**Kick-off: folding camera quadcopter**

A consumer brand wants a folding camera drone for beginners, which we will make for it under contract. Buyers fly indoors or on calm, dry days and carry it in a bag. Plan for 200,000 a year.

**Size.** Open, with the rotors turning, it stays within 300 x 270 mm. Folded by hand, with the blades on and laid lengthwise, it fits a pouch of 200 x 95 x 60 mm.

**Mass and guards.** No more than 125 g ready to fly. It must still climb with the brand's four clip-on blade guards, 8 g for the set. Outboard of each rotor, a guard hooks into an opening 5 x 1.6 mm and sits over two 2.6 mm pegs, 9 mm apart.

**Flight and power.** At least 6 minutes in the air on one 3.7 V lithium cell. The battery comes out by hand, without tools. It charges from the brand's micro-USB lead, and only while the cell is between 0 and 45 °C.

**Cameras.** A forward camera sends live pictures to a phone. The user sets it by hand to any angle from level to straight down, and it stays there in flight. A second camera always looks at the ground, to help the craft hold its place.

**Rough handling.** A hard landing puts 5 N on one foot, about four times the craft's weight. A thumb puts 10 N on the front of the camera. Neither may break anything. If a rotor jams on a finger or a curtain, all motors must stop within half a second.

**Making it.** The factory is a toy moulder and assembler. A mould there can have one side action at most. Final assembly is by hand, with screwdrivers and simple presses, so nothing may need adjusting by feel.

---

**What the limits mean in newtons and amperes**

My mass budget is 100 g, but the pieces add up to about 113 g, so I size with 113 g. Each rotor then carries 0.113 x 9.81 / 4 = 0.28 N. With guards it is 0.30 N. Six minutes in the air allows 7 A from a 700 mAh cell emptied completely. I aim for about 5 A, to leave charge in it.

Large, slow rotors save power, because ideal hover power is inversely proportional to diameter. The open size allows rotors 104 mm across. They stand 168 mm apart in front, 162 mm behind and 138 mm fore and aft, so neighbouring discs clear by 34 mm.

**Folding four long arms past each other**

The arms swing on upright posts, the front pair backward and the rear pair forward, 116° each. The posts on one side are 63 mm apart, and a front arm reaches 83 mm from post to tip. On one level the arms would have to end halfway, which puts each rotor about 20 mm from its post. The rotors would then stand less than 90 mm apart fore and aft, too close for 104 mm discs.

So there are two levels. The rear arms' underside is at 16.5 mm and the front arms' at 34.3 mm. Before any play in the pivots, that step of 17.8 mm clears a rear arm with its rotor shaft, 17.55 mm high, by 0.25 mm. The rear arms fold first.

**Turning a big rotor with a 7 mm motor**

I estimate that a rotor needs 2.2 mN m at 7,300 rpm to hover. The coreless motor that suits a toy, 7 mm across and 16.6 mm long, stalls at 2.74 mN m, so direct drive would hover at 80% of stall. Small direct rotors would turn fast enough, but at half the diameter they need twice the power, which costs the flight time.

An 11-tooth pinion and a 45-tooth wheel give 4.09:1. At 88% efficiency the motor sees 2.2 / (4.09 x 0.88) = 0.61 mN m, or 22% of stall.

An upright motor beside the rotor shaft would allow plain spur gears. With its walls it needs 18.6 mm, and the rotor adds 4.6 mm. With the rear arms still 16.5 mm off the floor, two such levels stand 63 mm high, which is over the limit. The motor therefore lies along the arm and drives through a bevel pair, and the pod is only 13 mm high.

The pinion is nylon and the wheel acetal, module 0.3. The stainless shaft, 1.46 mm across, runs in two oiled bronze bushes. The wheel's hub passes lift to the upper bush, so the motor carries none of it. Downwash enters six slots above the motor and leaves through the cover.

**Arms that are also gearboxes**

Each arm is an ABS channel, 11.5 mm wide and 12 mm deep with 1 mm walls, open downward. Motor, wheel and shaft go in from below. The cover carries the lower bush. One dowel with 0.08 mm of play lines it up with the upper bush, so that the mesh should need no adjustment. The guard's opening faces outward and takes the mould's one side action.

A front leg is part of its cover. At 5 N on the foot the hollow leg sees 5 x 34.3 / 63 = 3 MPa. Its joint to the 1.15 mm plate is the weaker place, so ribs carry the load on to the screw bosses and towards the motor saddle.

**Folds that hold in the air and give in a crash**

Each root turns on a 3.8 mm post of the upper shell. An acetal spring presses a nose into one of two grooves in the root, with about 2.7 N. I estimate that an open arm lets go at 45 mN m and a folded one at 25. The rotor's reaction is 3.3 mN m at full throttle and 9.8 at stall, so the arm stays open, yet a hard knock folds it. Buttresses in the lower shell stop the open arms.

**Blades that swing**

Fixed blades would be simpler, but they could not give way to a finger. Each polypropylene blade swings freely on a post of the ABS hub. Spin straightens it, and an obstacle folds it. While the rear arms fold, their outer blades must be swung 40° aside to pass the front legs.

**A camera set by thumb**

The camera housing turns on two 4 mm trunnions between split cheeks. A squeezed rubber ring holds the angle without a clicking part. A flag on one trunnion meets a rib at level and at straight down. The lead leaves through the other trunnion, so it only twists. The second camera looks through the tray's floor.

**Battery, boards and leads**

The 700 mAh cell, 25 x 40 x 8 mm, lies in a screwed ABS cartridge of 72 x 32 x 14 mm, with its protection and charging board. The cartridge slides in from the tail onto a keyed connector, and a thumb latch catches 1 mm behind a sill. A thermistor on the cell guards charging.

The flight board hangs under the deck. It reads each motor's current and stops all four when one draws over 2.5 A for 0.3 s. That limit must become 2.5 A times the throttle, which isn't in the model yet. A stalled motor's current falls with its voltage, so below 2.5 / 4.6 = 54% throttle a rotor jammed on a finger would never reach a fixed 2.5 A. The falling limit is 54% of the stall current at any throttle. Hover takes about 7,300 x 4.09 / 57,000 + 22% = 74% throttle, where the limit is 1.9 A and a motor draws 1.1 A. Before release, tests must show that a jammed rotor stops all four motors within half a second from idle to full throttle, with no false stops at spin-up. Motor leads pass round the pivots and end in keyed plugs rated 4.7 A, against 4.6 A at stall on 3.7 V. A full cell could drive 5.2 A until the stop acts, which the plugs' maker must confirm. A second board under the chest serves both cameras and the phone link.

**Moulding at 200,000 a year**

Almost every piece that isn't bought is injection moulded, so posts, saddles, dowels, rails and latch are parts of the larger pieces. Most ribs and posts have draft along one pull. The shells part on a stepped line, which leaves the arm openings without side actions. The rotor shafts are cold headed, with rolled threads.

**Assembly and service**

Press the gears and bushes, fill each arm from below, then screw on its cover and fit its rotor. Turn the upper shell over, fit lenses and button, drop the arms on their posts and screw in the flight board. Connect the plugs, close the lower shell and drive six screws. The camera unit follows, and the battery goes in last.

Blades change with two screws. A motor's plug is inside the body, and the camera unit must come off before the body opens.

**Check against the brief**

- Open size: met, 272 x 242 mm of 300 x 270 mm.
- Folded size: met, 179 x 82 x 53.5 mm of 200 x 95 x 60 mm, with the blades lengthwise. The rear blades pass under the front arms with only about 0.1 mm to spare, and may brush them. The front arms must stand higher by the pivots' play, once that is worked out.
- Mass: not shown yet. About 113 g of the 125 g leaves out the chips on the boards, which must be added up.
- Climb with guards: to be tested. I expect 0.41 N a rotor on a full cell and 0.35 N at 3.7 V, which is 1.4 and 1.2 times the load. That reserve is thin, and the arm has no room for a larger motor. If it won't climb, the shells must lose mass.
- Six minutes: to be tested. 0.7 Ah x 80% / 5 A gives 6.7 minutes.
- Guard fit: the opening is 5 x 1.6 mm and the pegs stand 9 mm apart, as given. They taper from 2.6 to 2.3 mm, so the brand's guards must be tried on.
- Battery out by hand: to be tested. No tool is needed, but the lifted latch clears its sill by less than 0.1 mm, so the barb must be made shallower, and the first mouldings need a trial.
- Charging by micro-USB, and only from 0 to 45 °C: provided for on the charge board, to be tested.
- Jam stop: missed below 54% throttle, until the limit falls with the throttle. Then to be tested from idle to full throttle.
- Camera range: met, 0 to 90°. Its hold in flight, the live pictures and the second camera's help in holding place are to be tested.
- 10 N on the camera: up to about 24 MPa in the flag, where ABS bears about 40. The glued housing is to be tested.
- 5 N on a foot: to be tested. If the pivot post took the whole moment it would see about 35 MPa, near what ABS bears. The root's flat faces share it, but how much must be worked out, or the post thickened.
- One side action a mould: met, only the arms need one.
- No adjusting: open until press depths and moulding tolerances are summed against the mesh's 0.11 mm of backlash.
- Screwdrivers and simple presses: missed. Lenses, button, lamps and camera housing are glued, so they need clips, or the factory must agree to glue.

One more weak spot is the hub, which stands on about 0.5 mm² of shaft shoulder. At the planned 10 mN m its nut could press there with 10 / (0.2 x 1.2) = 42 N, or 83 MPa, well over what ABS bears. Before release a test must find a lower set torque, which still turns the nut past its locking patch but spares the seat. The model still lacks this lower torque.

design.py (build123d, millimetres) builds the pieces and their assembly, and ends with product, the parts list, where each made piece names the folder of its shop programs. Its other words: bodies: what moves as one, the first standing still; joins: how the copies of a body hold; joints: a tree, each at 0 in the pose drawn; stops: copies that meet at the end of a range; couples: gears, screws, belts and cables; cables: drawn only; order: each copy with the way it comes from, and how far; show: about six seconds of the product at work; bends: pressed aside as the other moves; limbs: a latch, tab or flap that bends as part of its piece; yearly: how many are made in a year; spec: the ratings, loads, sizes and flows of such a product; drives: what moves each axis; tools: tool points with their payload; balances: it walks, flies, swims or balances. Part 1 of 3:

FILE: design.py
"""Folding camera quadcopter. The nose points to -Y; left is +X."""
import math
from collections import namedtuple
from functools import cache

from build123d import *


# ---- General
WALL, SHELL_WALL, TUB_WALL, RIB = 1.0, 1.05, 1.15, 0.9
DRAFT, RIB_DRAFT = 1.0, 0.6
SCREW_D, SCREW_L, SCREW_HEAD = 1.7, 5, 3.2  # thread-forming pan head screws
PILOT, SCREW_CLEAR, HEAD_CLEAR, BOSS_D, CUP_D = 1.4, 1.9, 3.6, 3.5, 5.5

# ---- Arms. U runs along an arm to its rotor axis at 0; Z is 0 at its underside
Arm = namedtuple("Arm", "way pivot_y length floor root_top crease step screws")
FRONT = Arm(way=-1, pivot_y=-30.2, length=71.5, floor=34.3, root_top=11, crease=(16, 10.5), step=14.5, screws=(-30.5, -50))
REAR = Arm(way=1, pivot_y=33, length=68, floor=16.5, root_top=10, crease=(17, 9), step=15.5, screws=(-30.5, -46))
PIVOT_X, PIVOT_OFFSET, ARM_SWEEP, FOLD = 23.8, 3, 30, 116
ARM_HALF, ARM_TOP, ARM_EDGE, FLARE_U, ROOT_FLOOR, ROOT_TAPER = 5.75, 12, 1.5, -14.5, 2.8, 10
ARM_ROOF = [(3.6, 11.8, 6), (5.1, 11.1, 3), (11, 5.7)]  # half the crown: across, high, radius
BARREL_R, BARREL_WALL, POST_D, TUBE_D, PIVOT_PLAY = 5.4, 1.4, 3.8, 5.8, 0.2
GROOVE_DEPTH, GROOVE_FLANK, WIRE_NOTCH = 0.8, 35, 151  # detent grooves, to their flanks' apex; the wire notch's angle round the barrel
POD_R, POD_TOP, POD_EDGE = 9.2, 13, 3
TIP_U, LEDGE_Z, LUG_AT, LUG_D, LUG_TOP = 11.3, 6.2, (8.4, 4.5), 2.6, 10
CATCH_HALF, CATCH_Z = 2.5, (2.2, 3.8)  # the window that a blade guard catches in
VENTS, VENT_V, VENT_W = ((-25.8, -21.4), (-19.8, -15.4), (-13.8, -10.6)), 2, 1.4
COVER_T, COVER_PLAY, COVER_CUP = 1.15, 0.15, 2.6
OUTLETS, OUTLET_V = ((-27, -24.6), (-19.6, -15.6), (-13.6, -10)), 1.6  # the downwash enters by the vents and leaves under the motor
POD_SCREWS, LONG_SCREW_L, POD_BOSS, POD_SEAT_Z = [(-7.6, -4.4), (-7.6, 4.4)], 8, 3.3, 5
DOWELS, DOWEL_D, DOWEL_L, DOWEL_PLAY, SPIGOT = [(8.6, -3.7), (8.6, 3.7)], 1.5, 2.4, (0.08, 0.22), 0.6  # the closer one lines the cover's bush up with the pod's
COVER_SLOT = 0.2  # the cups' holes are this much longer than wide: a dowel alone places a cover along its arm
LEG_RIB_V, LEG_RIB_T = 5.05, 1.3
LEG_TOP, LEG_TIP = (1.5, 8.6, 5.4, 2.8), (2.1, 5.5, 3, 1.6)  # from U, to U, half width, corner

# ---- Drive: a coreless motor lies under the vents and turns the rotor through a bevel pair
MOTOR_D, MOTOR_L, MOTOR_SHAFT, MOTOR_KNURL, MOTOR_U, MOTOR_Z = 7, 16.6, 0.8, 0.87, -9.2, 5.6
SADDLES, SADDLE_Z, MOTOR_RING_U, MOTOR_PLAY = (-20.6, -14.6), 4, -22.1, 0.05
MODULE, PINION_TEETH, WHEEL_TEETH, PRESSURE_ANGLE = 0.3, 11, 45, 20
SHIFT, ADDENDUM, DEDENDUM, TOOTH_INNER = 0.3, 0.95, 1.4, 0.72
PINION_BACKLASH, WHEEL_BACKLASH = 0.03, 0.08
WHEEL_FLOAT = (0.19, 0.01)  # down and up: the mesh is set with the wheel lifted against the upper bush, as in flight
WHEEL_FLAT = 0.35  # the gate lies on a flat of the rim, so that its stub passes the pod's screw bosses
RATIO = WHEEL_TEETH / PINION_TEETH
PINION_HUB_D, WHEEL_HUB_D, WHEEL_WEB, WHEEL_SPOKES = 4.5, 3.4, (7.8, 8.8), 5
BUSH_BORE, BUSH_D, BUSH_L, BUSH_Z, BUSH_BOSS, END_PLAY, PRESS, KNURL_PRESS = 1.5, 3, 2, (1.4, 10.1), 4.8, 0.1, 0.04, 0.01
SHAFT_D, SHAFT_FLATS, SHAFT_Z, KNURL_Z = BUSH_BORE - 0.04, 1.2, (1.3, 17.55), (4.5, 9)
TIP_D, TIP_PITCH, TIP_Z, NUT_AF, NUT_H = 1.2, 0.25, 15.6, 3, 1  # a nut DIN 934 M1.2 on the shaft's tip holds the hub down; it is run down with 10 mN m and locked by its patch

# ---- Rotors, in the arm's heights
HUB_Z, HUB_PLATE, EYE_T, EYE_PLAY, CAP_T, HUB_R, HUB_BOSS = 13.3, 1.4, 1.4, 0.12, 1.1, 2.9, 3.6
BLADE_PIVOT, BLADE_POST, BLADE_PLAY, BLADE_SWING, BLADE_PARK = 5, 3, 0.2, (-123, 125), 40
EYE_FLAT = 0.2  # the gate lies on a flat behind the eye, so that its stub passes the hub's boss
CAP_SCREW_D, CAP_SCREW_L, CAP_SCREW_HEAD, CAP_PILOT = 1.4, 4, 2.5, 1.1
HUB_GAP = EYE_T + EYE_PLAY
BLADE_Z, TRAILING_T = HUB_Z + HUB_PLATE + HUB_GAP / 2, 0.65
BLADE = [
    (1.8, 2.1, -2.1, 0, 1.3, 0, 0), (4.5, 2.6, -2.9, 4, 1.3, 0.05, 0), (8, 3.4, -4.4, 15, 1.2, 0.3, 0.3), (13, 4.1, -5.9, 16.5, 1.1, 0.55, 0.65),
    (19, 4.6, -7, 14.5, 1.05, 0.7, 0.8), (26, 4.9, -7.5, 13, 1.05, 0.8, 0.85), (33, 4.8, -7.5, 12.5, 1, 0.8, 0.9), (40, 3.9, -6.7, 12.5, 1, 0.75, 1),
    (45, 2.3, -5.1, 12.5, 0.95, 0.45, 1.1), (47, 0, -3.6, 12, 0.9, 0.15, 1.1)]
ROTOR_POSES = (-42, 46, -15, 6)

# ---- Upper shell
SEAM_Z, BROW_Z, WING_Z, HULL_DRAFT = 26.8, 41.7, 46.6, 0.02
HULL = [  # half the rim, nose to tail: x, y; the shoulder starts at z, and has run in by so much at z
    (0, -65.8, 40.4, 4.6, 48.1), (8, -64.7, 40.4, 4.8, 47.9), (15.5, -61, 40.2, 5.5, 47.8), (21.8, -54.4, 40.2, 6.4, 48.6),
    (25.9, -46.4, 41, 7, 49.9), (28.1, -38, 42.4, 7, 51), (29.4, -29, 43.5, 6.2, 51.7), (29.3, -21, 44, 6, 52),
    (27.8, -14.5, 44, 6.4, 52.3), (24.6, -9.5, 44, 6, 52.3), (22.2, -3.5, 43, 5.6, 52.2), (21.9, 5, 42, 5.2, 51.8),
    (21.9, 16, 42, 4.8, 51), (21.8, 27, 42, 4, 50), (21.5, 37, 42.5, 3.4, 49.2), (20.9, 45, 43.5, 2.8, 48.6),
    (19.2, 50.4, 44.5, 2.2, 48.3), (14.5, 52.9, 45, 2, 48.6), (7.5, 53.8, 45, 2, 49), (0, 54, 45, 2, 49.2)]
SHOULDER_POWER = 2.3
DECK = [(-72, 45.8), (-61, 48.6), (-50, 50.8), (-38, 52.4), (-24, 53.4), (-10, 53.5), (2, 52.9), (14, 52), (26, 51), (38, 50), (48, 49.6), (60, 49.6)]
DECK_CROWN = 0.0035  # the deck falls by this times x squared
BONNET, BONNET_Z, BONNET_SINK = [(7, -51.2), (15.6, -20), (15.6, -12)], 50, [(-58, -0.6), (-52, 0.5), (-46, 0.9), (-34, 0.6), (-22, 0.1), (-8, -0.6)]
PANEL_LINE, BROW_LINE, LINE_W, LINE_DEPTH = [(15.2, -51.8), (23.5, -23.2), (15.3, -2)], ((13.1, -56.2), (0, -60.9)), 0.6, 0.3
BUMPER_Y, BUMPER_R, BUMPER_CREASE = -65.9, 22.5, (0.5, 44.2)  # the crease: set back, height
SCOOP, SCOOP_FLOOR = [(15.2, -1, 0.5), (26, 4), (26, 30), (17.5, 31.2, 2), (13.8, 24.5, 1)], 47.4
SCOOP_VANE, VANE_SIZE = [(17.6, 16.5), (15.7, 26), (18.4, 27.6)], (1.3, 1.2)
SPOILER, SPOILER_FLOOR, SPOILER_NOTCH = [(10, 40.8, 1), (13.2, 44.2, 0.6), (6, 46.2, 20)], 48.3, [(6.4, 47.6, 0.4), (5.4, 50, 0.4)]
REAR_WINDOW, REAR_WINDOW_SINK = [(10, 17), (5.8, 33)], [(12, -1.6), (16, -1), (19.5, -0.1), (23, 1.1), (27, 0.8), (31, 0.05), (37, -1.2)]
FIN, FIN_WIDTH = [(23.5, -1.3), (32.5, 2.3), (34, -0.15)], 2.4  # toe, crest and heel: y, height over the deck
LAMP_WINDOW = [(24.3, -43), (15.4, -51.3), (13.2, -53.6, 3), (12.9, -55.9), (20, -50.4), (20.3, -52.8), (17.2, -56.7, 32), (13, -59.9), (13.7, -60.8), (18.1, -57.5, 36), (22, -52.7)]
LAMP_FLANGE = [(23.4, -41), (21.4, -41), (13.6, -50), (11.4, -53.4), (11.8, -57.4), (17, -54.6), (21.4, -49)]
LENS_T, LENS_PLAY, LENS_FOOT, LAMP_AT, LAMP_Z = 1.25, 0.08, 42.4, (16.6, -51), 40.1
KNUCKLE, KNUCKLE_TOP, KNUCKLE_EDGE = [(18, 19.5), (29.3, 28, 2), (29.3, 38.4, 2), (18, 45)], ((21.5, 34.3), (29.3, 30.6)), 1.4
BUTTON_Y, BUTTON_D, BUTTON_PLAY, BUTTON_TOP = 1.7, 10.4, 0.25, 53.2
BUTTON_RING, BUTTON_GROOVE = 6.4, (0.7, 0.2)  # the open ring and the bar on its face: width, depth
TONGUE_Z, TONGUE_PEG_Y, PEG_D, BUTTON_PRESS = (49, 50.15), 18, 1.8, 2.1  # degrees: 0.25 of play and the switch's 0.25 of travel
NOSE_SCREW, NOSE_SEAT_Z = (8, -59.2), 39
GUIDE_Y, GUIDE_Z, GUIDE_X, GUIDE_RAMP = 14, 36, 9, (10, 5.5)  # ramps that lead the battery in: over it, at the sides
CLIP_X, CLIP_Y, CLIP_SLOT = 18.4, -1.5, (1, 2.4)  # slots that hold the rear motors' leads beside the battery

# ---- Lower shell
CHIN, CHIN_Z, LIP_Z = [(11.4, -66.2, 26), (26, -51.6, 26), (29.4, -23.5, 4)], 35.1, 37.1
JAW_Y, WAIST_Y, SKIRT_Y, WAIST_Z = (-49, -43.6), -23, -4.2, 46
CHEST, CHEST_Z = [(19.9, -39, 3), (19.9, 0, 1.2)], 27
BELLY, BELLY_Z, BELLY_CHAMFER = [(21.55, -4.6, 3), (21.55, 36, 60), (20.2, 52.4, 6), (7, 53.8, 40)], 14.5, 2.5
LUG, LUG_Z, FOLD_STOP_Y = [(14, 23.6), (29.2, 28.6, 3), (29.2, 37, 3), (14, 47)], 15.6, -12
LUG_GAP = [(14, 25.7), (34, 25.7), (34, 34.1), (14, 47.3)]
STOP_SPAN, STOP_RIB, STOP_CORE, STOP_PLAY, STOP_DEPTH, STOP_Z = (0.38, 0.8), 0.66, 1.8, 0.12, {FRONT: (4.5, 4.5), REAR: (3.9, 8.6)}, BROW_Z - 1  # buttresses against the open arms' roots
FOOT_X, FOOT_Y, RAIL_X = 13.5, (30, 42), 7.6
GRILLE_INSET, GRILLE_T, MESH_PITCH, MESH_PIT, MESH_DEPTH = 1.35, 1.4, 2.2, 1.5, 0.4
GRILLE_END_Y, GRILLE_PLAY, GRILLE_STOP_X, GRILLE_STOP_Z = JAW_Y[0] + 0.5, 0.2, 22.8, 39  # a rib behind each end keeps the grille from sliding round the nose
SPRING_SCREW, SPRING_PAD, SPRING_SEAT, SPRING_Z, SPRING_H, FINGER_T, FINGER_PRELOAD = (11.3, 10), 5.6, 1.3, 6.1, 4.6, 1.6, 0.45  # detent springs
NOSE_R, NOSE_RAMP = 0.8, 1.9  # the ramp lets the barrel push the nose back as the shells close

# ---- Battery cartridge
PACK_HALF, PACK_Y, PACK_Z, PACK_SPLIT, PACK_WALL, PACK_PLAY, PACK_HEADROOM = 16, (-12, 60), (28.2, 42.2), 35.2, 0.9, 0.2, 0.25
GRIP_Y, GRIP_RIB = (55.6, 57.2, 58.8), (0.9, 0.5)  # ribs for finger and thumb on the end that stands out: width, height
CELL, CELL_Y, CELL_LIFT, CELL_PLAY, BULKHEAD_T = (25, 40, 8), 27.4, 3.1, 0.15, 1.1  # pouch cell 802540
PACK_SCREWS, PACK_BOSS, PACK_JOINT_Z = [(12.2, 4.5), (11, 49.4)], 3, 33.1
LATCH_HALF, LATCH_T, LATCH_ROOT, LATCH_TAB, LATCH_BARB, LATCH_LIFT = 5.5, 2, 35, 1, 1, 4.2
CHARGE_BOARD, CHARGE_AT, CHARGE_POSTS = (29, 13.4), (0, -3.9, 33.1), [(-12.4, -4.6), (-12.6, 4.6), (12.6, 4.6)]
USB_X, BLADE_PITCH, CONTACT_Z, CONTACT_LEAD, CELL_PADS = 9.3, 3, 35.7, 0.5, (2, 4.6)
THERMISTOR, THERMISTOR_AT, THERMISTOR_PADS, THERMISTOR_PITCH = (2.6, 5, 0.6), (8.8, 20), (8.8, 5.2), 1.8

# ---- Boards
BOARD_T = 0.8
FLIGHT_BOARD, FLIGHT_AT, FLIGHT_HOLES = (30, 40), (0, -9, 44), [(10.5, 17), (10.5, -17)]
Plug = namedtuple("Plug", "poles pitch wide deep high")  # keyed wire-to-board plugs; pole 1, on +X, is plus
SIGNAL_PLUG, MOTOR_PLUG, LAMP_PLUG = Plug(4, 1.25, 5.6, 2.2, 4), Plug(2, 2, 4.6, 2.6, 5), Plug(2, 1.25, 3.1, 2.2, 4)
MOTOR_SOCKETS, LAMP_SOCKET, LINK_SOCKET = {FRONT: (11.5, -11.6), REAR: (11.5, -5.6)}, (4.7, -17.8), (0, -14.2)  # under the flight board
CONNECTOR_Y, CONNECTOR_BACK, BAROMETER_AT = -6.5, 2.4, (-7.5, 11.5)
RADIO_PAD, RADIO_WIRE, RADIO_Z, RADIO_CLIP_Y = (3.6, 18.6), 31, 47.2, 34  # the control radio's aerial, a quarter wave of wire
SWITCH_SIZE, SWITCH_H, FOAM_D, FOAM_H, FOAM_SQUEEZE = 4, 1.6, 5, 4, 0.12  # with the sensor under it, the pad is squeezed by a third
VIDEO_BOARD, VIDEO_AT, VIDEO_HOLES = (24, 34), (0, -27, 19.4), [(9, 13.8)]
AERIAL = [(-5.2, -35.2, 22.6), (-7.8, -34.2, 25.1), (-13, -31, 24.4), (-16.6, -25, 23), (-16.8, -14, 23)]  # the Wi-Fi module's wire aerial
VIDEO_SOCKETS = {"front": (-4.4, -13.6), "link": (4.4, -13.6)}  # under the video board
FLEX_SOCKET, FLEX_SOCKET_Y, FLEX_WAYS, FLEX_PITCH = (15.4, 4, 1.2), 8.6, 24, 0.5

# ---- Camera unit
TILT_Y, TILT_Z, TILT = -57.5, 18.4, 90
TRAY, TRAY_Z = [(20.3, -48.6, 1.5), (19, -5.2, 3)], (11.8, CHEST_Z)
CHEEK_X, CHEEK_STEPS, PRONG_HALF = 11.7, ((7.5, 19.3), (5.9, 20.3), (4.6, 21.3)), (5, 7)  # steps: radius, out to x
TRAY_SCREWS, MOUNT_SCREW, LINK_HOLE = [(15.4, -43.5), (14.2, -9)], (9, -21), (5.5, -34.6)
MOUNT_WINDOWS = [(15, -37.6, -25.5), (5, -22.5, -9)]  # in its roof, under the chest: half width, from y, to y
CAMERA_HALF, CAMERA_R, FACE_Y, FACE, FACE_RIM = 10.7, 8, -8.5, (10.1, 7.4, 3), 1.1
LENS_X, LENS_D, SENSOR, SENSOR_T = -5.3, 6, 6.5, 3
FACE_GATE, FACE_GATE_HOLE = (3, 0), 3  # the faceplate is gated on its back, over a hole in its seat
CAMERA_BOARD, DOWN_CAMERA_Y, DOWN_WINDOW = (17, 9, 0.8), VIDEO_AT[1], 6.5
TRUNNION_D, TRUNNION_X, RING_CORD, RING_GAP, FLAG_R, FLAG_T, FLAG_W = 4, (-17.5, 13.6), 1.2, 0.9, 5, 1.8, 4.3
LEAD_BORE = 1.8  # the camera's lead leaves along the tilt axis, through the left trunnion


# ---- Drawing aids
def tan(degrees):
    return math.tan(math.radians(degrees))


def polar(r, degrees, at=(0, 0)):
    return at[0] + r * math.cos(math.radians(degrees)), at[1] + r * math.sin(math.radians(degrees))


def outline(corners, inset=0.0, z=0.0):
    """A closed outline through corners (x, y) or (x, y, radius), set in by inset."""
    if sum(a[0] * b[1] - a[1] * b[0] for a, b in zip(corners, corners[1:] + corners[:1])) < 0:
        corners = corners[::-1]
    points, bends = [Vector(c[0], c[1], z) for c in corners], []
    for k, corner in enumerate(corners):
        a, b = (points[k] - points[k - 1]).normalized(), (points[(k + 1) % len(points)] - points[k]).normalized()
        turn = math.atan2(a.cross(b).Z, a.dot(b))
        tip = points[k] + Vector(-a.Y - b.Y, a.X + b.X) * (inset / (1 + a.dot(b)))
        reach = max(corner[2] - inset * math.copysign(1, turn), 0.15) * math.tan(abs(turn) / 2) if len(corner) > 2 else 0
        bends.append((tip - a * reach, a, tip + b * reach, reach))
    edges = []
    for (start, way, end, reach), following in zip(bends, bends[1:] + bends[:1]):
        edges += [Edge.make_tangent_arc(start, way, end)] if reach else []
        edges.append(Edge.make_line(end, following[0]))
    return Wire(edges)


def tiers(corners, levels):
    """A solid ruled through one outline at several (z, inset)."""
    return Solid.make_loft([outline(corners, inset, z) for z, inset in levels], ruled=True)


def prism(corners, z0, z1, draft=0.0, inset=0.0):
    """An outline from z0 to z1; with draft it narrows toward z1."""
    if not draft:
        return Solid.extrude(Face(outline(corners, inset, z0)), (0, 0, z1 - z0))
    return tiers(corners, [(z0, inset), (z1, inset + abs(z1 - z0) * tan(draft))])


def along_x(corners, x0=-200, x1=200, inset=0.0):
    """A (y, z) outline drawn along X."""
    return Plane.YZ * prism(corners, x0, x1, inset=inset)


def along_y(corners, y0=-200, y1=200, inset=0.0):
    """An (x, z) outline drawn along Y."""
    return Plane.XZ * prism(corners, -y0, -y1, inset=inset)


def rect(x0, x1, y0, y1, r=0.0):
    return [(x, y, r) if r else (x, y) for x, y in ((x0, y0), (x1, y0), (x1, y1), (x0, y1))]


def strip(a, b, width):
    """The outline of a bar from a to b."""
    side = Vector(a[1] - b[1], b[0] - a[0]).normalized() * (width / 2)
    return [(p[0] + s * side.X, p[1] + s * side.Y) for p, s in ((a, -1), (b, -1), (b, 1), (a, 1))]


def whole(half):
    """An outline that is symmetric in X, from its half."""
    return half + [(-c[0], *c[1:]) for c in half[::-1] if c[0]]


def peg(at, d, z0, z1, draft=0.0):
    """A round post, d across at z0; with draft it narrows toward z1."""
    base, high = Plane((at[0], at[1], z0), z_dir=(0, 0, z1 - z0)), abs(z1 - z0)
    return Solid.make_cone(d / 2, d / 2 - high * tan(draft), high, base) if draft else Solid.make_cylinder(d / 2, high, base)


def rod_x(y, z, d, x0, x1):
    return Solid.make_cylinder(d / 2, abs(x1 - x0), Plane((min(x0, x1), y, z), x_dir=(0, 0, 1), z_dir=(1, 0, 0)))


def turned(profile, at=(0, 0)):
    """An (r, z) outline turned about an upright axis."""
    return Pos(*at) * Solid.revolve(Plane.XZ * Face(outline(profile)), 360, Axis.Z)


def bore(at, d, mouth, floor, lead=0.25, draft=0.0):
    """A hole from mouth to floor, with a lead-in."""
    way = math.copysign(1, floor - mouth)
    return turned([(0, mouth - way * 0.05), (d / 2 + lead + 0.05, mouth - way * 0.05), (d / 2, mouth + way * lead), (d / 2 - abs(floor - mouth) * tan(draft), floor), (0, floor)], at)


def pilot(at, mouth, floor):
    """The cored hole that a screw forms its thread in."""
    return bore(at, PILOT, mouth, floor, draft=RIB_DRAFT)


def both(*solids):
    """Features of the left side, and their mirror images."""
    return [s for solid in solids for s in (solid, solid.mirror(Plane.YZ))]


def pair(at):
    return [(at[0], at[1]), (-at[0], at[1])]


def one(shape):
    (solid,) = shape.solids()
    return solid


def arm_place(arm, side):
    """Where an arm stands, open: side is 1 on the left and -1 on the right."""
    heading = 90 + side * (arm.way * ARM_SWEEP - 90)
    return Pos(side * PIVOT_X, arm.pivot_y, arm.floor) * Rot(0, 0, heading) * Pos(arm.length, side * arm.way * PIVOT_OFFSET)


def on_arm(arm, side, u, v, z=0.0):
    """A point of an arm; v counts toward the side that folds against the body."""
    return tuple((arm_place(arm, side) * Pos(u, -side * arm.way * v, z)).position)


def pivot(arm):
    return PIVOT_X, arm.pivot_y


# ---- The body's skin
def shoulder(row, z, inset):
    """How far the hull, or a surface inset inside it, has run in from its rim at height z."""
    def run(z):
        part = max(z - row[2], 0) / (row[4] - row[2])
        return (z - BROW_Z if row[1] < SKIRT_Y - 10 else z - SEAM_Z) * HULL_DRAFT + row[3] * (part ** SHOULDER_POWER if part < 1 else 1 + 0.8 * math.tanh(SHOULDER_POWER * (part - 1) / 0.8))
    return max(run(z + inset * math.sin(k * math.pi / 60)) + inset * math.cos(k * math.pi / 60) for k in range(30))


@cache
def hull(inset):
    rim = [Vector(r[0], r[1]) for r in HULL]
    ways = [Vector(1, 0), *((b - a).normalized() for a, b in zip(rim, rim[2:])), Vector(-1, 0)]
    run = [sum((b - a).length for a, b in zip(rim[:k], rim[1:k + 1])) for k in range(len(rim))]
    sections = []
    for z in range(25, 56, 2):
        points = [p + Vector(-w.Y, w.X) * shoulder(r, z, inset) + Vector(0, 0, z) for p, w, r in zip(rim, ways, HULL)]
        half = Edge.make_spline(points, [ways[0] * 0.9, ways[-1] * 0.9], parameters=run, scale=False)
        sections.append(Wire([half, half.mirror(Plane.YZ)]))
    return Solid.make_loft(sections)


def deck_z(y):
    (y0, z0), (y1, z1) = next(p for p in zip(DECK, DECK[1:]) if p[1][0] >= y)
    return z0 + (z1 - z0) * (y - y0) / (y1 - y0)


def crowned(line, drop, half=34, floor=20):
    """All that lies under a crowned roof through a (y, z) centre line."""
    fall = DECK_CROWN * half ** 2
    sections = []
    for y, z in line:
        left, top, right = Vector(-half, y, z - drop - fall), Vector(0, y, z - drop + fall), Vector(half, y, z - drop - fall)
        under = [right, Vector(half, y, floor), Vector(-half, y, floor), left]
        sections.append(Wire([Edge.make_bezier(left, top, right), *(Edge.make_line(a, b) for a, b in zip(under, under[1:]))]))
    return Solid.make_loft(sections)


def knuckle(inset):
    """The hood over a rear arm's root."""
    (x0, z0), (x1, z1) = KNUCKLE_TOP
    slope = (z1 - z0) / (x1 - x0)
    roof = along_y([(10, 20), (35, 20), (35, z0 + (35 - x0) * slope), (x0 - 1, z0 - slope), (10, z0 - slope)], inset=inset)
    hood = one(prism([(KNUCKLE[0][0] - 2 * inset, KNUCKLE[0][1] - 1.5 * inset), *KNUCKLE[1:3], (KNUCKLE[3][0] - 2 * inset, KNUCKLE[3][1] + 1.2 * inset)], 25.5, 37, 2, inset) & roof)
    rim = [edge for edge in hood.edges() if min(v.Z for v in edge.vertices()) > SEAM_Z and max(v.X for v in edge.vertices()) > x0 - 0.5]
    return hood if inset else hood.fillet(KNUCKLE_EDGE, rim + [edge for edge in hood.edges() if edge.center().Z > z0 and abs(edge.tangent_at().X) > 0.5 and edge not in rim])


def bumper():
    """The band over the grille, up to its crease."""
    back, z = BUMPER_CREASE
    return turned([(BUMPER_R - 6, BROW_Z - 0.6), (BUMPER_R, BROW_Z - 0.6), (BUMPER_R - back, z), (BUMPER_R - 6, z + (6 - back) * tan(38))], (0, BUMPER_Y + BUMPER_R)) & prism(rect(-30, 30, -70, -52), 30, 56)


@cache
def canopy(inset):
    """The upper shell's outside with bonnet, rear window, scoops and spoiler slot, or a surface inset inside it."""
    solid = one(hull(inset) & crowned(DECK, inset)).fuse(*both(knuckle(inset)))
    sunk = lambda line: crowned([(y, deck_z(y) - sink) for y, sink in line], inset, half=30, floor=30)
    bonnet = tiers(whole(BONNET), [(BONNET_Z + up, -up - inset * 1.4) for up in (-3, 5)]) - sunk(BONNET_SINK)
    window = prism(whole(REAR_WINDOW), 48, 56, -8, -inset) - sunk(REAR_WINDOW_SINK)
    scoop = prism(SCOOP, SCOOP_FLOOR - inset, 56, -8, -inset)
    return one(solid.cut(bonnet, window, *both(scoop), prism(whole(SPOILER), SPOILER_FLOOR - inset, 56, -8, -inset)))


def upper_trim():
    """All that lies under the upper shell's rim, and the battery's door."""
    side = [(-90, 0), (-90, BROW_Z), (JAW_Y[1] - 0.4, BROW_Z), (JAW_Y[1] + 0.4, WING_Z), (SKIRT_Y - 1, WING_Z), (SKIRT_Y, SEAM_Z), (90, SEAM_Z), (90, 0)]
    door = prism(rect(-PACK_HALF - PACK_PLAY, PACK_HALF + PACK_PLAY, SPOILER_NOTCH[0][1], 95), PACK_Z[1] + PACK_HEADROOM, 20, -DRAFT)
    return one(along_x(side).fuse(door))


def fin():
    sections = []
    for (y, high), half in zip(FIN, (0.4, FIN_WIDTH / 2, FIN_WIDTH * 0.4)):
        sections.append(Wire.make_polygon([Vector(x, y, deck_z(y) + z) for x, z in ((-half - 0.4, -1.6), (half + 0.4, -1.6), (0.3, high), (-0.3, high))]))
    return Solid.make_loft(sections, ruled=True)


def button_peg(inset, z0, z1):
    return peg((0, BUTTON_Y), BUTTON_D - 2 * inset, z0, z1, DRAFT)


def line_band(points, width=LINE_W):
    """The outline of a panel line through points."""
    p = [Vector(*q) for q in points]
    ways = [(b - a).normalized() for a, b in zip(p, p[1:])]
    sides = [Vector(-a.Y - b.Y, a.X + b.X) * (width / 2 / (1 + a.dot(b))) for a, b in zip(ways[:1] + ways, ways + ways[-1:])]
    return [tuple(q + s)[:2] for q, s in zip(p, sides)] + [tuple(q - s)[:2] for q, s in zip(p[::-1], sides[::-1])]


def brow_line(z0, z1):
    """An arc from one headlight to the other."""
    (x, y), (_, middle) = BROW_LINE
    r = (x ** 2 + (y - middle) ** 2) / (2 * (y - middle))
    return turned(rect(r - LINE_W / 2, r + LINE_W / 2, z0, z1), (0, middle + r)) & prism(rect(-x, x, -70, middle + r), z0, z1)


def lead_slot(x, y, z):
    """A slot in a rib's free edge that leads are pushed up into"""
    half, deep = CLIP_SLOT[0] / 2, CLIP_SLOT[1]
    return along_y([(x - half - 0.35, z - 0.1), (x + half + 0.35, z - 0.1), (x + half, z + 0.5), (x + half, z + deep), (x - half, z + deep), (x - half, z + 0.5)], y - 4, y + 4)


def flight_holes():
    return [(FLIGHT_AT[0] + x, FLIGHT_AT[1] + y) for hole in FLIGHT_HOLES for x, y in pair(hole)]


def seat_z(arm):
    """The lower shell's face that an arm's root turns on."""
    return arm.floor + ROOT_FLOOR - END_PLAY


POST_SOCKET = 0.7
BOARD_TOP = FLIGHT_AT[2] + BOARD_T
FOAM_AT, FOAM_Z = (BAROMETER_AT[0], FLIGHT_AT[1] + BAROMETER_AT[1]), BOARD_TOP


def pivot_post(arm):
    """The post that an arm turns on, with ribs that end over its root"""
    (x, y), r, tip, over = pivot(arm), POST_D / 2, seat_z(arm) - POST_SOCKET, arm.floor + arm.root_top + END_PLAY
    post = turned([(0, tip), (r - 0.3, tip), (r, tip + 0.3), (r + 19 * tan(RIB_DRAFT), tip + 19), (0, tip + 19)], (x, y))
    return one(post.fuse(*(prism(strip(polar(3.6, a, (x, y)), polar(-3.6, a, (x, y)), WALL), over, tip + 18.5, -RIB_DRAFT) for a in (45, 135))))


@cache
def make_upper_shell():
    inside, up = [], 56
    posts = both(one(pivot_post(FRONT) & canopy(SHELL_WALL / 2)), one(pivot_post(REAR) & knuckle(SHELL_WALL / 2).fuse(peg(pivot(REAR), 6, 10, SEAM_Z + 1))))
    inside += [peg(at, BOSS_D, NOSE_SEAT_Z, up, -RIB_DRAFT) for at in pair(NOSE_SCREW)]
    inside += [peg(at, BOSS_D, BOARD_TOP, up, -RIB_DRAFT) for at in flight_holes()]
    edge, top, (run, rise) = PACK_HALF + PACK_PLAY + SHELL_WALL / 2, PACK_Z[1] + PACK_HEADROOM, GUIDE_RAMP
    ramp = along_x([(GUIDE_Y - 2, top), (GUIDE_Y + 1, top, 4), (GUIDE_Y + 1 + run, top + rise), (GUIDE_Y + 1 + run, up), (GUIDE_Y - 2, up)])
    over = prism(rect(GUIDE_X - SHELL_WALL / 2, GUIDE_X + SHELL_WALL / 2, GUIDE_Y - 1.5, GUIDE_Y + run), top - 0.1, up, -RIB_DRAFT) & ramp
    beside = prism(line_band([(edge, GUIDE_Y - 1.5), (edge, GUIDE_Y), (edge + rise, GUIDE_Y + run)], SHELL_WALL), GUIDE_Z, up, -RIB_DRAFT) - lead_slot(CLIP_X, GUIDE_Y + 3, GUIDE_Z)
    clip = prism(rect(PACK_HALF + 2 * PACK_PLAY, 24, CLIP_Y - 0.6, CLIP_Y + 0.6), GUIDE_Z, up, -RIB_DRAFT) - lead_slot(CLIP_X, CLIP_Y, GUIDE_Z)
    inside += both(one(over), one(beside), one(clip))
    x, z = RADIO_PAD[0], RADIO_Z + 0.4 - CLIP_SLOT[1]  # and a clip for the aerial
    inside.append(one(prism(rect(x - 2.2, x + 2.2, RADIO_CLIP_Y - 0.6, RADIO_CLIP_Y + 0.6), z, up, -RIB_DRAFT) - lead_slot(x, RADIO_CLIP_Y, z)))
    inside.append(one(peg((0, TONGUE_PEG_Y), BOSS_D, TONGUE_Z[1], up).fuse(peg((0, TONGUE_PEG_Y), PEG_D, TONGUE_Z[0] - 0.8, TONGUE_Z[1] + 0.3))))
    inside.append(one(peg(FOAM_AT, BOSS_D, FOAM_Z + FOAM_H * (1 - FOAM_SQUEEZE), up, -DRAFT) - peg(FOAM_AT, PILOT, FOAM_Z, up + 1)))
    lines = both(prism(line_band(PANEL_LINE), 44, up)) + [brow_line(44, up), prism(whole(SPOILER_NOTCH), 44, up)]
    with BuildPart() as shell:
        add(canopy(0))
        add([s for line in lines for s in (line - one(hull(LINE_DEPTH) & crowned(DECK, LINE_DEPTH))).solids()], mode=Mode.SUBTRACT)
        add([fin(), bumper(), *both(prism(line_band(SCOOP_VANE, VANE_SIZE[0]), SCOOP_FLOOR - 0.3, SCOOP_FLOOR + VANE_SIZE[1], 5))])
        add(canopy(SHELL_WALL), mode=Mode.SUBTRACT)
        add(upper_trim(), mode=Mode.SUBTRACT)
        add([*posts, *(Compound(inside) & canopy(SHELL_WALL / 2)).solids()])
        add([*both(prism(LAMP_WINDOW, 40, up)), button_peg(-BUTTON_PLAY - 0.05, up, 49.5)], mode=Mode.SUBTRACT)
        add([pilot(at, seat_z(arm) - POST_SOCKET, seat_z(arm) + 9) for arm in (FRONT, REAR) for at in pair(pivot(arm))], mode=Mode.SUBTRACT)
        add([pilot(at, NOSE_SEAT_Z, NOSE_SEAT_Z + 6) for at in pair(NOSE_SCREW)], mode=Mode.SUBTRACT)
        add([pilot(at, BOARD_TOP, BOARD_TOP + 5.6) for at in flight_holes()], mode=Mode.SUBTRACT)
    return shell.part


def plain_canopy(inset):
    return one(hull(inset) & crowned(DECK, inset))


@cache
def make_left_lens():
    with BuildPart() as lens:
        add((prism(LAMP_WINDOW, LENS_FOOT, 56, inset=LENS_PLAY) & plain_canopy(0)) - plain_canopy(SHELL_WALL + 0.4))
        add((prism(LAMP_FLANGE, LENS_FOOT, 56) & plain_canopy(SHELL_WALL + 0.03)) - plain_canopy(SHELL_WALL + LENS_T))
    return lens.part


def make_right_lens():
    with BuildPart() as lens:
        add(make_left_lens().mirror(Plane.YZ))
    return lens.part


SWITCH_TOP = BOARD_TOP + SWITCH_H


def make_power_button():
    with BuildPart() as button:
        add(button_peg(0, TONGUE_Z[0], BUTTON_TOP))
        chamfer(button.edges().sort_by(Axis.Z)[-1], 0.3)
        with BuildSketch(Plane.XY.offset(BUTTON_TOP)):
            with Locations((0, BUTTON_Y)):
                Circle(BUTTON_RING / 2)
                Circle(BUTTON_RING / 2 - BUTTON_GROOVE[0], mode=Mode.SUBTRACT)
                Rectangle(BUTTON_RING / 2, BUTTON_RING, align=(Align.CENTER, Align.MAX), mode=Mode.SUBTRACT)
            with Locations((0, BUTTON_Y - BUTTON_RING / 5)):
                SlotOverall(BUTTON_RING * 0.6, BUTTON_GROOVE[0], rotation=90)
        extrude(amount=-BUTTON_GROOVE[1], mode=Mode.SUBTRACT)
        add(prism(rect(-1.5, 1.5, BUTTON_Y + 3, TONGUE_PEG_Y), *TONGUE_Z))
        add(peg((0, TONGUE_PEG_Y), 4.4, *TONGUE_Z))
        add([button_peg(SHELL_WALL, TONGUE_Z[0] - 0.1, BUTTON_TOP - 1.3), peg((0, TONGUE_PEG_Y), PEG_D + 0.1, 45, 55)], mode=Mode.SUBTRACT)
        add(peg((0, BUTTON_Y), 1.8, BUTTON_TOP - 0.8, SWITCH_TOP + BUTTON_PLAY, DRAFT))
    return button.part


# ---- Lower shell
def tub(inset):
    """The lower shell's outside before its rim is trimmed, or a surface inset inside it."""
    lean, side = tan(DRAFT), inset * TUB_WALL / WALL
    chin = tiers(whole(CHIN), [(CHIN_Z + inset, 0.5 + side * 0.7), (CHIN_Z + 0.7 + inset * 0.6, side), (50, side - 13 * lean)])
    chest = prism(whole(CHEST), CHEST_Z + inset, 52, -DRAFT, side)
    belly = tiers(whole(BELLY), [(BELLY_Z + inset, BELLY_CHAMFER + side * 0.5), (BELLY_Z + BELLY_CHAMFER + inset * 0.4, side), (51, side - 34 * lean)])
    lugs = both(tiers(LUG, [(LUG_Z + inset, 0.8 + side * 0.7), (LUG_Z + 0.8 + inset * 0.6, side), (24, side - 7 * lean)]))
    return one(chest.fuse(chin, belly, *lugs))


def lug_gaps():
    """The openings that the rear arms' roots turn in."""
    return both(prism(LUG_GAP, seat_z(REAR) - 0.1, 40, -DRAFT))


def lower_trim():
    """All that lies over the lower shell's rim."""
    shelf = CHIN_Z + WALL + 0.2
    side = [(-90, 70), (-90, LIP_Z), (JAW_Y[0] - 1.5, LIP_Z), (JAW_Y[0], BROW_Z), (JAW_Y[1] - 0.4, BROW_Z), (JAW_Y[1], shelf), (WAIST_Y, shelf), (WAIST_Y + 0.5, WAIST_Z),
            (SKIRT_Y - 1.5, WAIST_Z), (SKIRT_Y - 0.8, CHEST_Z + WALL), (SKIRT_Y + 0.7, CHEST_Z + WALL), (SKIRT_Y + 0.8, SEAM_Z), (90, SEAM_Z), (90, 70)]
    return one(along_x(side).fuse(*lug_gaps()))


def root_face(arm, part, off=0.0):
    """A point that part of the way along the slanted face of an arm's root, and so far off it."""
    a, b = Vector(-arm.length + ROOT_TAPER, -ARM_HALF), Vector(-arm.length - 1, PIVOT_OFFSET - BARREL_R + 0.35)
    return tuple(b + (a - b) * part + Vector((a - b).Y, -(a - b).X).normalized() * off)[:2]


def open_stop(arm):
    """The outline of the buttress that an open left arm's root lies against"""
    return [on_arm(arm, 1, *root_face(arm, STOP_SPAN[end], deep * STOP_DEPTH[arm][end] + STOP_PLAY * (arm is REAR)))[:2] for end, deep in ((0, 0), (1, 0), (1, 1), (0, 1))]


def stop_core(arm):
    return on_arm(arm, 1, *root_face(arm, sum(STOP_SPAN) / 2, STOP_DEPTH[FRONT][0] / 2 + 0.1))[:2]


def spring_screws(arm):
    return pair((SPRING_SCREW[0], arm.pivot_y + arm.way * SPRING_SCREW[1]))


def lower_pockets():
    """The pockets that screw heads lie in, from below: place, floor."""
    return [(at, NOSE_SEAT_Z - WALL) for at in pair(NOSE_SCREW)] + [(at, seat_z(REAR) - POST_SOCKET - WALL) for at in pair(pivot(REAR))]


SILL_Z = PACK_Z[0]
TAIL_Y = BELLY[3][1] + (SEAM_Z - BELLY_Z - BELLY_CHAMFER) * tan(DRAFT)
MOUNT_BOSS_Z = CHEST_Z + 5.6


@cache
def make_lower_shell():
    chin_floor, belly_floor, chest_floor = CHIN_Z + 0.5, BELLY_Z + 0.5, CHEST_Z + 0.5
    with BuildPart() as shell:
        add(tub(0))
        add(tub(WALL), mode=Mode.SUBTRACT)
        add(lower_trim(), mode=Mode.SUBTRACT)
        # feet, battery rails, guides, end stop and sill
        foot = [(FOOT_X - 1.1, FOOT_Y[0], 1), (FOOT_X + 1.1, FOOT_Y[0], 1), (FOOT_X + 1.1, FOOT_Y[1], 1), (FOOT_X - 1.1, FOOT_Y[1], 1)]
        add(both(Solid.make_loft([outline(foot, 0, belly_floor), outline(rect(FOOT_X - 0.8, FOOT_X + 0.8, FOOT_Y[0] + 5, FOOT_Y[1] - 1, 0.7), 0, 0)], ruled=True)))
        y, half, z = REAR.pivot_y + SPRING_SCREW[1], FINGER_T / 2 + 0.3, REAR.floor + SPRING_Z - 0.3  # the detent spring's bridge crosses the rails
        bridge = along_x([(y - half, z), (y + half, z), (y + half + 0.1, SILL_Z + 1), (y - half - 3, SILL_Z + 1), (y - half - 3, SILL_Z), (y - half - 0.1, SILL_Z - 1)])
        add(both((prism(rect(RAIL_X - RIB / 2, RAIL_X + RIB / 2, BELLY[0][1] + 0.4, TAIL_Y), SILL_Z, belly_floor + 0.3, -RIB_DRAFT) & tub(WALL / 2)) - bridge))
        add(both(*(prism(rect(x, CHEST[1][0] - 0.5, y - 1.3, y), chest_floor, CHEST_Z + 3.8) for x, y in ((PACK_HALF + PACK_PLAY, PACK_Y[0] + 4.5), (8, PACK_Y[0] - 0.05)))))
        behind = FLIGHT_AT[1] + CONNECTOR_Y - CONNECTOR_BACK - 0.2  # a rib takes the battery's push off the connector's pins
        add(prism(rect(-TUB_WALL / 2, TUB_WALL / 2, behind - 4, behind), CONTACT_Z + 1, chest_floor, -RIB_DRAFT))
        add(prism(rect(-RAIL_X, RAIL_X, TAIL_Y - WALL + 0.02, TAIL_Y - 0.2), SEAM_Z - 0.3, SILL_Z))
        # seats and stops of the arms, and posts for the detent springs
        add([peg(at, TUBE_D, seat_z(FRONT), chin_floor) for at in pair(pivot(FRONT))])
        add([peg(at, TUBE_D, seat_z(REAR), LUG_Z + 0.5, -DRAFT) for at in pair(pivot(REAR))])
        add(both(prism(open_stop(FRONT), STOP_Z, chin_floor, -RIB_DRAFT) & tub(WALL / 2), one(prism(open_stop(REAR), REAR.floor, SEAM_Z, -DRAFT).cut(tub(WALL), *lug_gaps()))))
        add(both(peg(stop_core(FRONT), STOP_CORE, CHIN_Z + WALL, STOP_Z + 1, -DRAFT), peg(stop_core(REAR), STOP_CORE, SEAM_Z - 1.2, REAR.floor - 0.1, -RIB_DRAFT)), mode=Mode.SUBTRACT)
        folded = PIVOT_X + PIVOT_OFFSET - ARM_HALF + (FOLD_STOP_Y - 0.6 - FRONT.pivot_y) * tan(90 + ARM_SWEEP - FOLD)
        add(both(prism(rect(CHEST[1][0] - 0.3, folded - 0.15, FOLD_STOP_Y - 0.6, FOLD_STOP_Y + 0.6), CHEST_Z, WAIST_Z, -DRAFT)))
        for arm, floor in ((FRONT, chin_floor), (REAR, belly_floor)):
            top = arm.floor + SPRING_Z
            add([peg(at, BOSS_D, top, floor, -RIB_DRAFT) for at in spring_screws(arm)])
            add([pilot(at, top, top - 4.3) for at in spring_screws(arm)], mode=Mode.SUBTRACT)
        # the grille's end stops, lamp sockets and screw bosses
        y = GRILLE_END_Y + GRILLE_PLAY
        add(both(prism(rect(GRILLE_STOP_X, CHIN[2][0], y, y + RIB), GRILLE_STOP_Z, chin_floor, -RIB_DRAFT) & tub(WALL / 2)))
        for at in pair(LAMP_AT):
            socket = peg(at, 6.2, LAMP_Z + 1, chin_floor, -DRAFT)
            add(socket.cut(peg(at, 3.9, LAMP_Z, 50), prism(rect(at[0] - 4, at[0] + 4, at[1] - 0.6, at[1] + 0.6), CHIN_Z + WALL - 0.1, 50, -DRAFT)))
        add([peg(at, CUP_D, NOSE_SEAT_Z, chin_floor, -DRAFT) for at in pair(NOSE_SCREW)])
        add([peg(at, BOSS_D, MOUNT_BOSS_Z, chest_floor, -DRAFT) for at in pair(MOUNT_SCREW)])
        add([peg(at, HEAD_CLEAR, floor, floor - 4, -DRAFT) for at, floor in lower_pockets()], mode=Mode.SUBTRACT)
        add([bore(at, POST_D + 0.1, seat_z(arm), seat_z(arm) - POST_SOCKET, 0.15) for arm in (FRONT, REAR) for at in pair(pivot(arm))], mode=Mode.SUBTRACT)
        add([peg(at, SCREW_CLEAR, 10, 45) for place in (NOSE_SCREW, pivot(FRONT), pivot(REAR)) for at in pair(place)], mode=Mode.SUBTRACT)
        add([pilot(at, CHEST_Z, MOUNT_BOSS_Z + 1) for at in pair(MOUNT_SCREW)], mode=Mode.SUBTRACT)
        add(prism(link_hole(), CHEST_Z - 1, CHEST_Z + 2), mode=Mode.SUBTRACT)
    return shell.part


def link_hole():
    """The way of the video lead and its plug through the chest."""
    return rect(LINK_HOLE[0] - 3.8, LINK_HOLE[0] + 3.8, LINK_HOLE[1] - 2.2, LINK_HOLE[1] + 2.2, 1)


GRILLE_Z = (CHIN_Z + WALL, BROW_Z - 0.05)


def grille_face(depth, z0=GRILLE_Z[0], z1=GRILLE_Z[1]):
    """All that lies behind the grille's face by depth or more."""
    return prism(whole(CHIN), z0, z1, inset=GRILLE_INSET + depth)


def make_grille():
    middle, half = (LIP_Z + BROW_Z) / 2, MESH_PIT / 2
    centres = [((k + row % 2 / 2) * MESH_PITCH, middle + row * MESH_PITCH / 2) for row in (-1, 0, 1) for k in range(-10, 11 - row % 2)]
    pits = [along_y([(x - half, z), (x, z - half), (x + half, z), (x, z + half)], -70, -45) for x, z in centres]
    with BuildPart() as grille:
        add(grille_face(0))
        add(Compound(pits) - grille_face(MESH_DEPTH, 30, 50), mode=Mode.SUBTRACT)
        add([grille_face(GRILLE_T, 30, 50), prism(rect(-40, 40, GRILLE_END_Y, 0), 30, 50)], mode=Mode.SUBTRACT)
    return grille.part

def make_detent_spring():
    """Two fingers on a bridge; each presses its nose with 2.7 N into a groove of an arm's barrel. The pivots lie on Y = 0"""
    apex = PIVOT_X - BARREL_R + GROOVE_DEPTH + FINGER_PRELOAD
    face, y = PIVOT_X - BARREL_R - 0.3, SPRING_SCREW[1]
    foot = (apex - face) / tan(GROOVE_FLANK)
    half = [(face, y + FINGER_T / 2, 2.6), (face, foot), (apex, 0, NOSE_R), (face, -foot), (face - FINGER_T, -foot / 2, 0.4), (face - FINGER_T, y - FINGER_T / 2, 1)]
    ramp = along_y([(face, SPRING_H), (apex, SPRING_H - NOSE_RAMP), (apex + 1, SPRING_H - NOSE_RAMP), (apex + 1, SPRING_H + 1), (face, SPRING_H + 1)], -2 * foot, 2 * foot)
    with BuildPart() as spring:
        add(prism(half + [(-c[0], *c[1:]) for c in half[::-1]], 0, SPRING_H, RIB_DRAFT))
        add([peg(at, SPRING_PAD, 0, SPRING_H, RIB_DRAFT) for at in pair(SPRING_SCREW)])
        add(both(ramp), mode=Mode.SUBTRACT)
        add([hole for at in pair(SPRING_SCREW) for hole in (peg(at, SCREW_CLEAR, -1, 5), peg(at, HEAD_CLEAR, SPRING_SEAT, SPRING_H + 1, -RIB_DRAFT))], mode=Mode.SUBTRACT)
    return spring.part


# ---- Arms, drawn with the pivot on the +Y side
def beam_plan(arm):
    root = -arm.length
    return [(root + ROOT_TAPER, -ARM_HALF, 2), (FLARE_U, -ARM_HALF, 16), (-2.5, -8.7), (1, -6), (1, 6), (-2.5, 8.7), (FLARE_U, ARM_HALF, 16), (root - 1, ARM_HALF), (root - 1, PIVOT_OFFSET - BARREL_R + 0.35)]


TIP_PLAN = [(0, -8.1), (4.2, -8.1), (TIP_U, -4.6, 4), (TIP_U, 4.6, 4), (4.2, 8.1), (0, 8.1)]


@cache
def arm_body(arm, inset):
    """An arm's outside, open downward, or a surface inset inside it."""
    under, lean = -1 - inset, tan(DRAFT)
    roof = along_x([(11, -9), *ARM_ROOF[::-1], (0, ARM_TOP, 20), *[(-c[0], *c[1:]) for c in ARM_ROOF], (-11, -9)], inset=inset)
    inner, outer = (-arm.length + u for u in arm.crease)
    step = [(-90, -12), (outer - (inner - outer) / 2, -12), ((inner + outer) / 2 + 1.2, 0, 20), (inner + (inner - outer) / 2, 12), (-90, 12)]
    beam = one(prism(beam_plan(arm), under, 14, DRAFT, inset + under * lean) & roof)
    if not inset:  # the crown blends into the sides
        beam = beam.fillet(ARM_EDGE, [edge for edge in beam.edges() if min(v.Z for v in edge.vertices()) > LEDGE_Z and abs(edge.center().Y) > ARM_HALF - 0.3 and edge.center().X < -3 and abs(edge.tangent_at().X) > 0.8])
    beam -= prism(step, arm.root_top - inset, 16, -12, -inset)
    r = POD_R - inset
    pod = turned([(0, under - 0.5), (r - (under - 0.5) * lean, under - 0.5), (r - (POD_TOP - inset) * lean, POD_TOP - inset, POD_EDGE - inset), (0, POD_TOP - inset)])
    tip = prism(TIP_PLAN, under - 0.2, LEDGE_Z - inset, DRAFT, inset + (under - 0.2) * lean)
    barrel = peg((-arm.length, PIVOT_OFFSET), 2 * (BARREL_R - inset * BARREL_WALL / WALL + (ROOT_FLOOR + 3) * lean), under, arm.root_top - inset, DRAFT)
    return one(one(beam).fuse(pod, tip, barrel))


def arm_trim(arm):
    """All that lies under an arm's rim, and the notch where its wires leave."""
    step = -arm.length + arm.step
    notch = strip((-arm.length, PIVOT_OFFSET), polar(20, WIRE_NOTCH, (-arm.length, PIVOT_OFFSET)), 3.6)
    notch = prism(notch, 0, ROOT_FLOOR + 1.8, 2) - peg((-arm.length, PIVOT_OFFSET), TUBE_D + 1, -1, 10)
    return one(along_y([(-120, -40), (-120, ROOT_FLOOR), (step - 3.5, ROOT_FLOOR), (step, 0), (60, 0), (60, -40)]).fuse(notch))


def catch_window():
    return prism(rect(TIP_U - 1.4, 40, -CATCH_HALF, CATCH_HALF), *CATCH_Z)


def motor_seat():
    return rod_x(0, MOTOR_Z, MOTOR_D - PRESS, MOTOR_U - MOTOR_L, MOTOR_U)


def motor_way():
    """The motor is pushed up between the saddles' cheeks."""
    half = (MOTOR_D - PRESS) / 2
    return along_x([(-half - 0.4, SADDLE_Z - 0.1), (half + 0.4, SADDLE_Z - 0.1), (half, SADDLE_Z + 0.5), (half, MOTOR_Z), (-half, MOTOR_Z), (-half, SADDLE_Z + 0.5)], MOTOR_U - MOTOR_L, MOTOR_U)


def cross_rib(u, z0, z1, half=9, thick=RIB):
    """A rib across the arm with its free edge at z0."""
    return prism(rect(u - thick / 2, u + thick / 2, -half, half), z0, z1, -RIB_DRAFT)


@cache
def arm_piece(arm):
    hinge, top = (-arm.length, PIVOT_OFFSET), POD_TOP + 1
    inside = [cross_rib(u, SADDLE_Z, top).cut(motor_seat(), motor_way()) for u in SADDLES]
    inside += [cross_rib(MOTOR_U + RIB / 2 + MOTOR_PLAY, MOTOR_Z + 2.6, top, 4), cross_rib(MOTOR_U - MOTOR_L - RIB / 2 - MOTOR_PLAY, MOTOR_Z + 1.6, top)]
    inside += [cross_rib(u, 7, top) for u in ((arm.screws[0] + arm.screws[1]) / 2, arm.screws[1])]
    inside += [peg((u, 0), BOSS_D, COVER_CUP, top, -RIB_DRAFT) for u in arm.screws]
    inside += [peg((0, 0), BUSH_BOSS, BUSH_Z[1] + 0.2, top), peg(hinge, TUBE_D, ROOT_FLOOR, top, -RIB_DRAFT)]
    inside += [prism(strip(polar(POD_R - 1.8, a), polar(POD_R + 1, a), RIB), COVER_T, top, -RIB_DRAFT) for a in (-75, 75)]
    inside += [one(peg((u, v), POD_BOSS, COVER_T, top, -RIB_DRAFT).fuse(prism(strip((u, v), (TIP_U, v), 2.2), COVER_T, top, -RIB_DRAFT))) for u, v in DOWELS]
    inside += [one(peg((u, v), POD_BOSS - 0.3, POD_SEAT_Z, top, -RIB_DRAFT).fuse(prism(strip((u, v), (u, 2 * v), 2.2), POD_SEAT_Z, top, -RIB_DRAFT))) for u, v in POD_SCREWS]
    inside.append(prism(strip(hinge, root_face(arm, STOP_RIB), BARREL_WALL), ROOT_FLOOR + 0.2, top, -RIB_DRAFT))  # takes the stop's push
    inside.append(prism(strip(hinge, polar(7, 22, hinge), BARREL_WALL), ROOT_FLOOR + 2.2, top, -RIB_DRAFT))  # and passes it to the far wall, over the leads
    mouth = (GROOVE_DEPTH + 1) / tan(GROOVE_FLANK)
    groove = prism([(BARREL_R - GROOVE_DEPTH, 0, NOSE_R - 0.1), (BARREL_R + 1, -mouth), (BARREL_R + 1, mouth)], 0, 14, -RIB_DRAFT, SPRING_Z * tan(RIB_DRAFT))
    grooves = [Pos(*hinge) * Rot(0, 0, 180 + ARM_SWEEP - turn) * groove for turn in (0, FOLD)]
    with BuildPart() as piece:
        add(arm_body(arm, 0))
        add([peg((LUG_AT[0], v * LUG_AT[1]), LUG_D, LEDGE_Z - 0.3, LUG_TOP, 2) for v in (-1, 1)])
        add(arm_body(arm, WALL), mode=Mode.SUBTRACT)
        add([s for feature in inside for s in (feature & arm_body(arm, WALL / 2)).solids()])
        add([arm_trim(arm), catch_window(), *grooves], mode=Mode.SUBTRACT)
        add([prism(rect(*ends, v - VENT_W / 2, v + VENT_W / 2, VENT_W / 2 - 0.05), ARM_TOP - 1.6, top) for ends in VENTS for v in (-VENT_V, VENT_V)], mode=Mode.SUBTRACT)
        add([bore((0, 0), BUSH_D - PRESS, BUSH_Z[1] + 0.2, BUSH_Z[1] + BUSH_L, 0.2), peg((0, 0), BUSH_BORE + 0.5, BUSH_Z[1], top)], mode=Mode.SUBTRACT)
        add([pilot((u, 0), COVER_CUP, COVER_CUP + 7.5) for u in arm.screws], mode=Mode.SUBTRACT)
        add([bore(at, CAP_PILOT, POD_SEAT_Z, LONG_SCREW_L + 1, 0.1) for at in POD_SCREWS], mode=Mode.SUBTRACT)
        add([bore(at, DOWEL_D, COVER_T, COVER_T + DOWEL_L + 0.5) for at in DOWELS], mode=Mode.SUBTRACT)
        add(bore(hinge, POST_D + PIVOT_PLAY + 0.16, arm.root_top, 0, 0.3, RIB_DRAFT), mode=Mode.SUBTRACT)
    return piece.part


def mirrored(part):
    with BuildPart() as other:
        add(part.mirror(Plane.XZ))
    return other.part


def make_left_front_arm():
    return arm_piece(FRONT)


def make_right_front_arm():
    return mirrored(arm_piece(FRONT))


def make_left_rear_arm():
    return mirrored(arm_piece(REAR))


def make_right_rear_arm():
    return arm_piece(REAR)


def leg(inset):
    """A front leg, or a surface inset inside it."""
    def section(z):
        u0, u1, half, r = (a + (b - a) * -z / FRONT.floor for a, b in zip(LEG_TOP, LEG_TIP))
        return rect(u0, u1, -half, half, r), z
    levels = [(section(0.5 + inset), inset), (section(3.5 * inset - FRONT.floor + 0.6), inset)] + ([] if inset else [(section(-FRONT.floor), 0.6)])
    return Solid.make_loft([outline(plan, by, z) for (plan, z), by in levels], ruled=True)


def cover_piece(arm):
    inset, end = WALL + COVER_PLAY, -arm.length + arm.step
    plan = beam_plan(arm)
    with BuildPart() as cover:
        add([prism([(end - inset, -ARM_HALF), *plan[1:7], (end - inset, ARM_HALF)], 0, COVER_T, inset=inset), peg((0, 0), 2 * (POD_R - inset), 0, COVER_T), prism(TIP_PLAN, 0, COVER_T, inset=inset)])
        if arm is FRONT:
            add(leg(0))
            add(leg(WALL), mode=Mode.SUBTRACT)
        # saddles, bush seat, screw cups and bosses, dowels, and ribs that lead the leg's load through the bosses to the saddle
        add([cross_rib(u, SADDLE_Z, 0.5, ARM_HALF - inset - 0.15, COVER_T) - motor_seat() for u in (*SADDLES, 2 * MOTOR_RING_U - SADDLES[0])])
        add([peg((0, 0), BUSH_BOSS, 0.5, BUSH_Z[0] + BUSH_L - 0.2), *(peg((u, 0), CUP_D, 0.5, COVER_CUP + SPIGOT) for u in arm.screws)])
        add([peg(at, BOSS_D, 0.5, POD_SEAT_Z, RIB_DRAFT) for at in POD_SCREWS])
        radii, tip = [(DOWEL_D - play) / 2 for play in DOWEL_PLAY], COVER_T + DOWEL_L
        add([turned([(0, 0.5), (r, 0.5), (r, tip - 0.3), (r - 0.3, tip), (0, tip)], at) for at, r in zip(DOWELS, radii)])
        for u, v in POD_SCREWS if arm is FRONT else []:
            side = math.copysign(1, v)
            add(prism(strip((u, side * LEG_RIB_V), (LEG_TOP[1] - 2.4, side * LEG_RIB_V), LEG_RIB_T), 0.5, POD_SEAT_Z - 0.1, RIB_DRAFT))
            add(prism(strip((u, side * (LEG_RIB_V - 0.3)), (SADDLES[1] + 0.2, side * (ARM_HALF - inset - 0.8)), LEG_RIB_T), 0.5, SADDLE_Z - 0.1, RIB_DRAFT))
        add([bore((0, 0), BUSH_D - PRESS, BUSH_Z[0] + BUSH_L - 0.2, BUSH_Z[0], 0.2), peg((0, 0), BUSH_BORE + 0.5, 0.9, 3)], mode=Mode.SUBTRACT)
        add([peg((u, 0), HEAD_CLEAR, -1, COVER_CUP - WALL) for u in arm.screws], mode=Mode.SUBTRACT)
        for width, floor in ((SCREW_CLEAR, 0), (BOSS_D + 0.15, COVER_CUP)):
            with BuildSketch(Plane.XY.offset(floor)):
                with Locations(*[(u, 0) for u in arm.screws]):
                    SlotCenterToCenter(COVER_SLOT, width)
            extrude(amount=COVER_CUP + SPIGOT, mode=Mode.SUBTRACT)
        add([Rot(180, 0, 0) * turned(countersunk(CAP_SCREW_D + 0.15, CAP_SCREW_HEAD, 2), at) for at in POD_SCREWS], mode=Mode.SUBTRACT)
        add([peg(at, CAP_SCREW_D + 0.15, COVER_T, LONG_SCREW_L) for at in POD_SCREWS], mode=Mode.SUBTRACT)
        add([prism(rect(*ends, v - VENT_W / 2, v + VENT_W / 2, VENT_W / 2 - 0.05), -1, COVER_T + 0.1) for ends in OUTLETS for v in (-OUTLET_V, OUTLET_V)], mode=Mode.SUBTRACT)
    return cover.part


def make_front_cover():
    return cover_piece(FRONT)


def make_rear_cover():
    return cover_piece(REAR)


# ---- Drive. The gears and the motor are drawn about the point where their axes meet
PINION_R, WHEEL_R = MODULE * PINION_TEETH / 2, MODULE * WHEEL_TEETH / 2
PINION_BACK = -MOTOR_U - 0.7
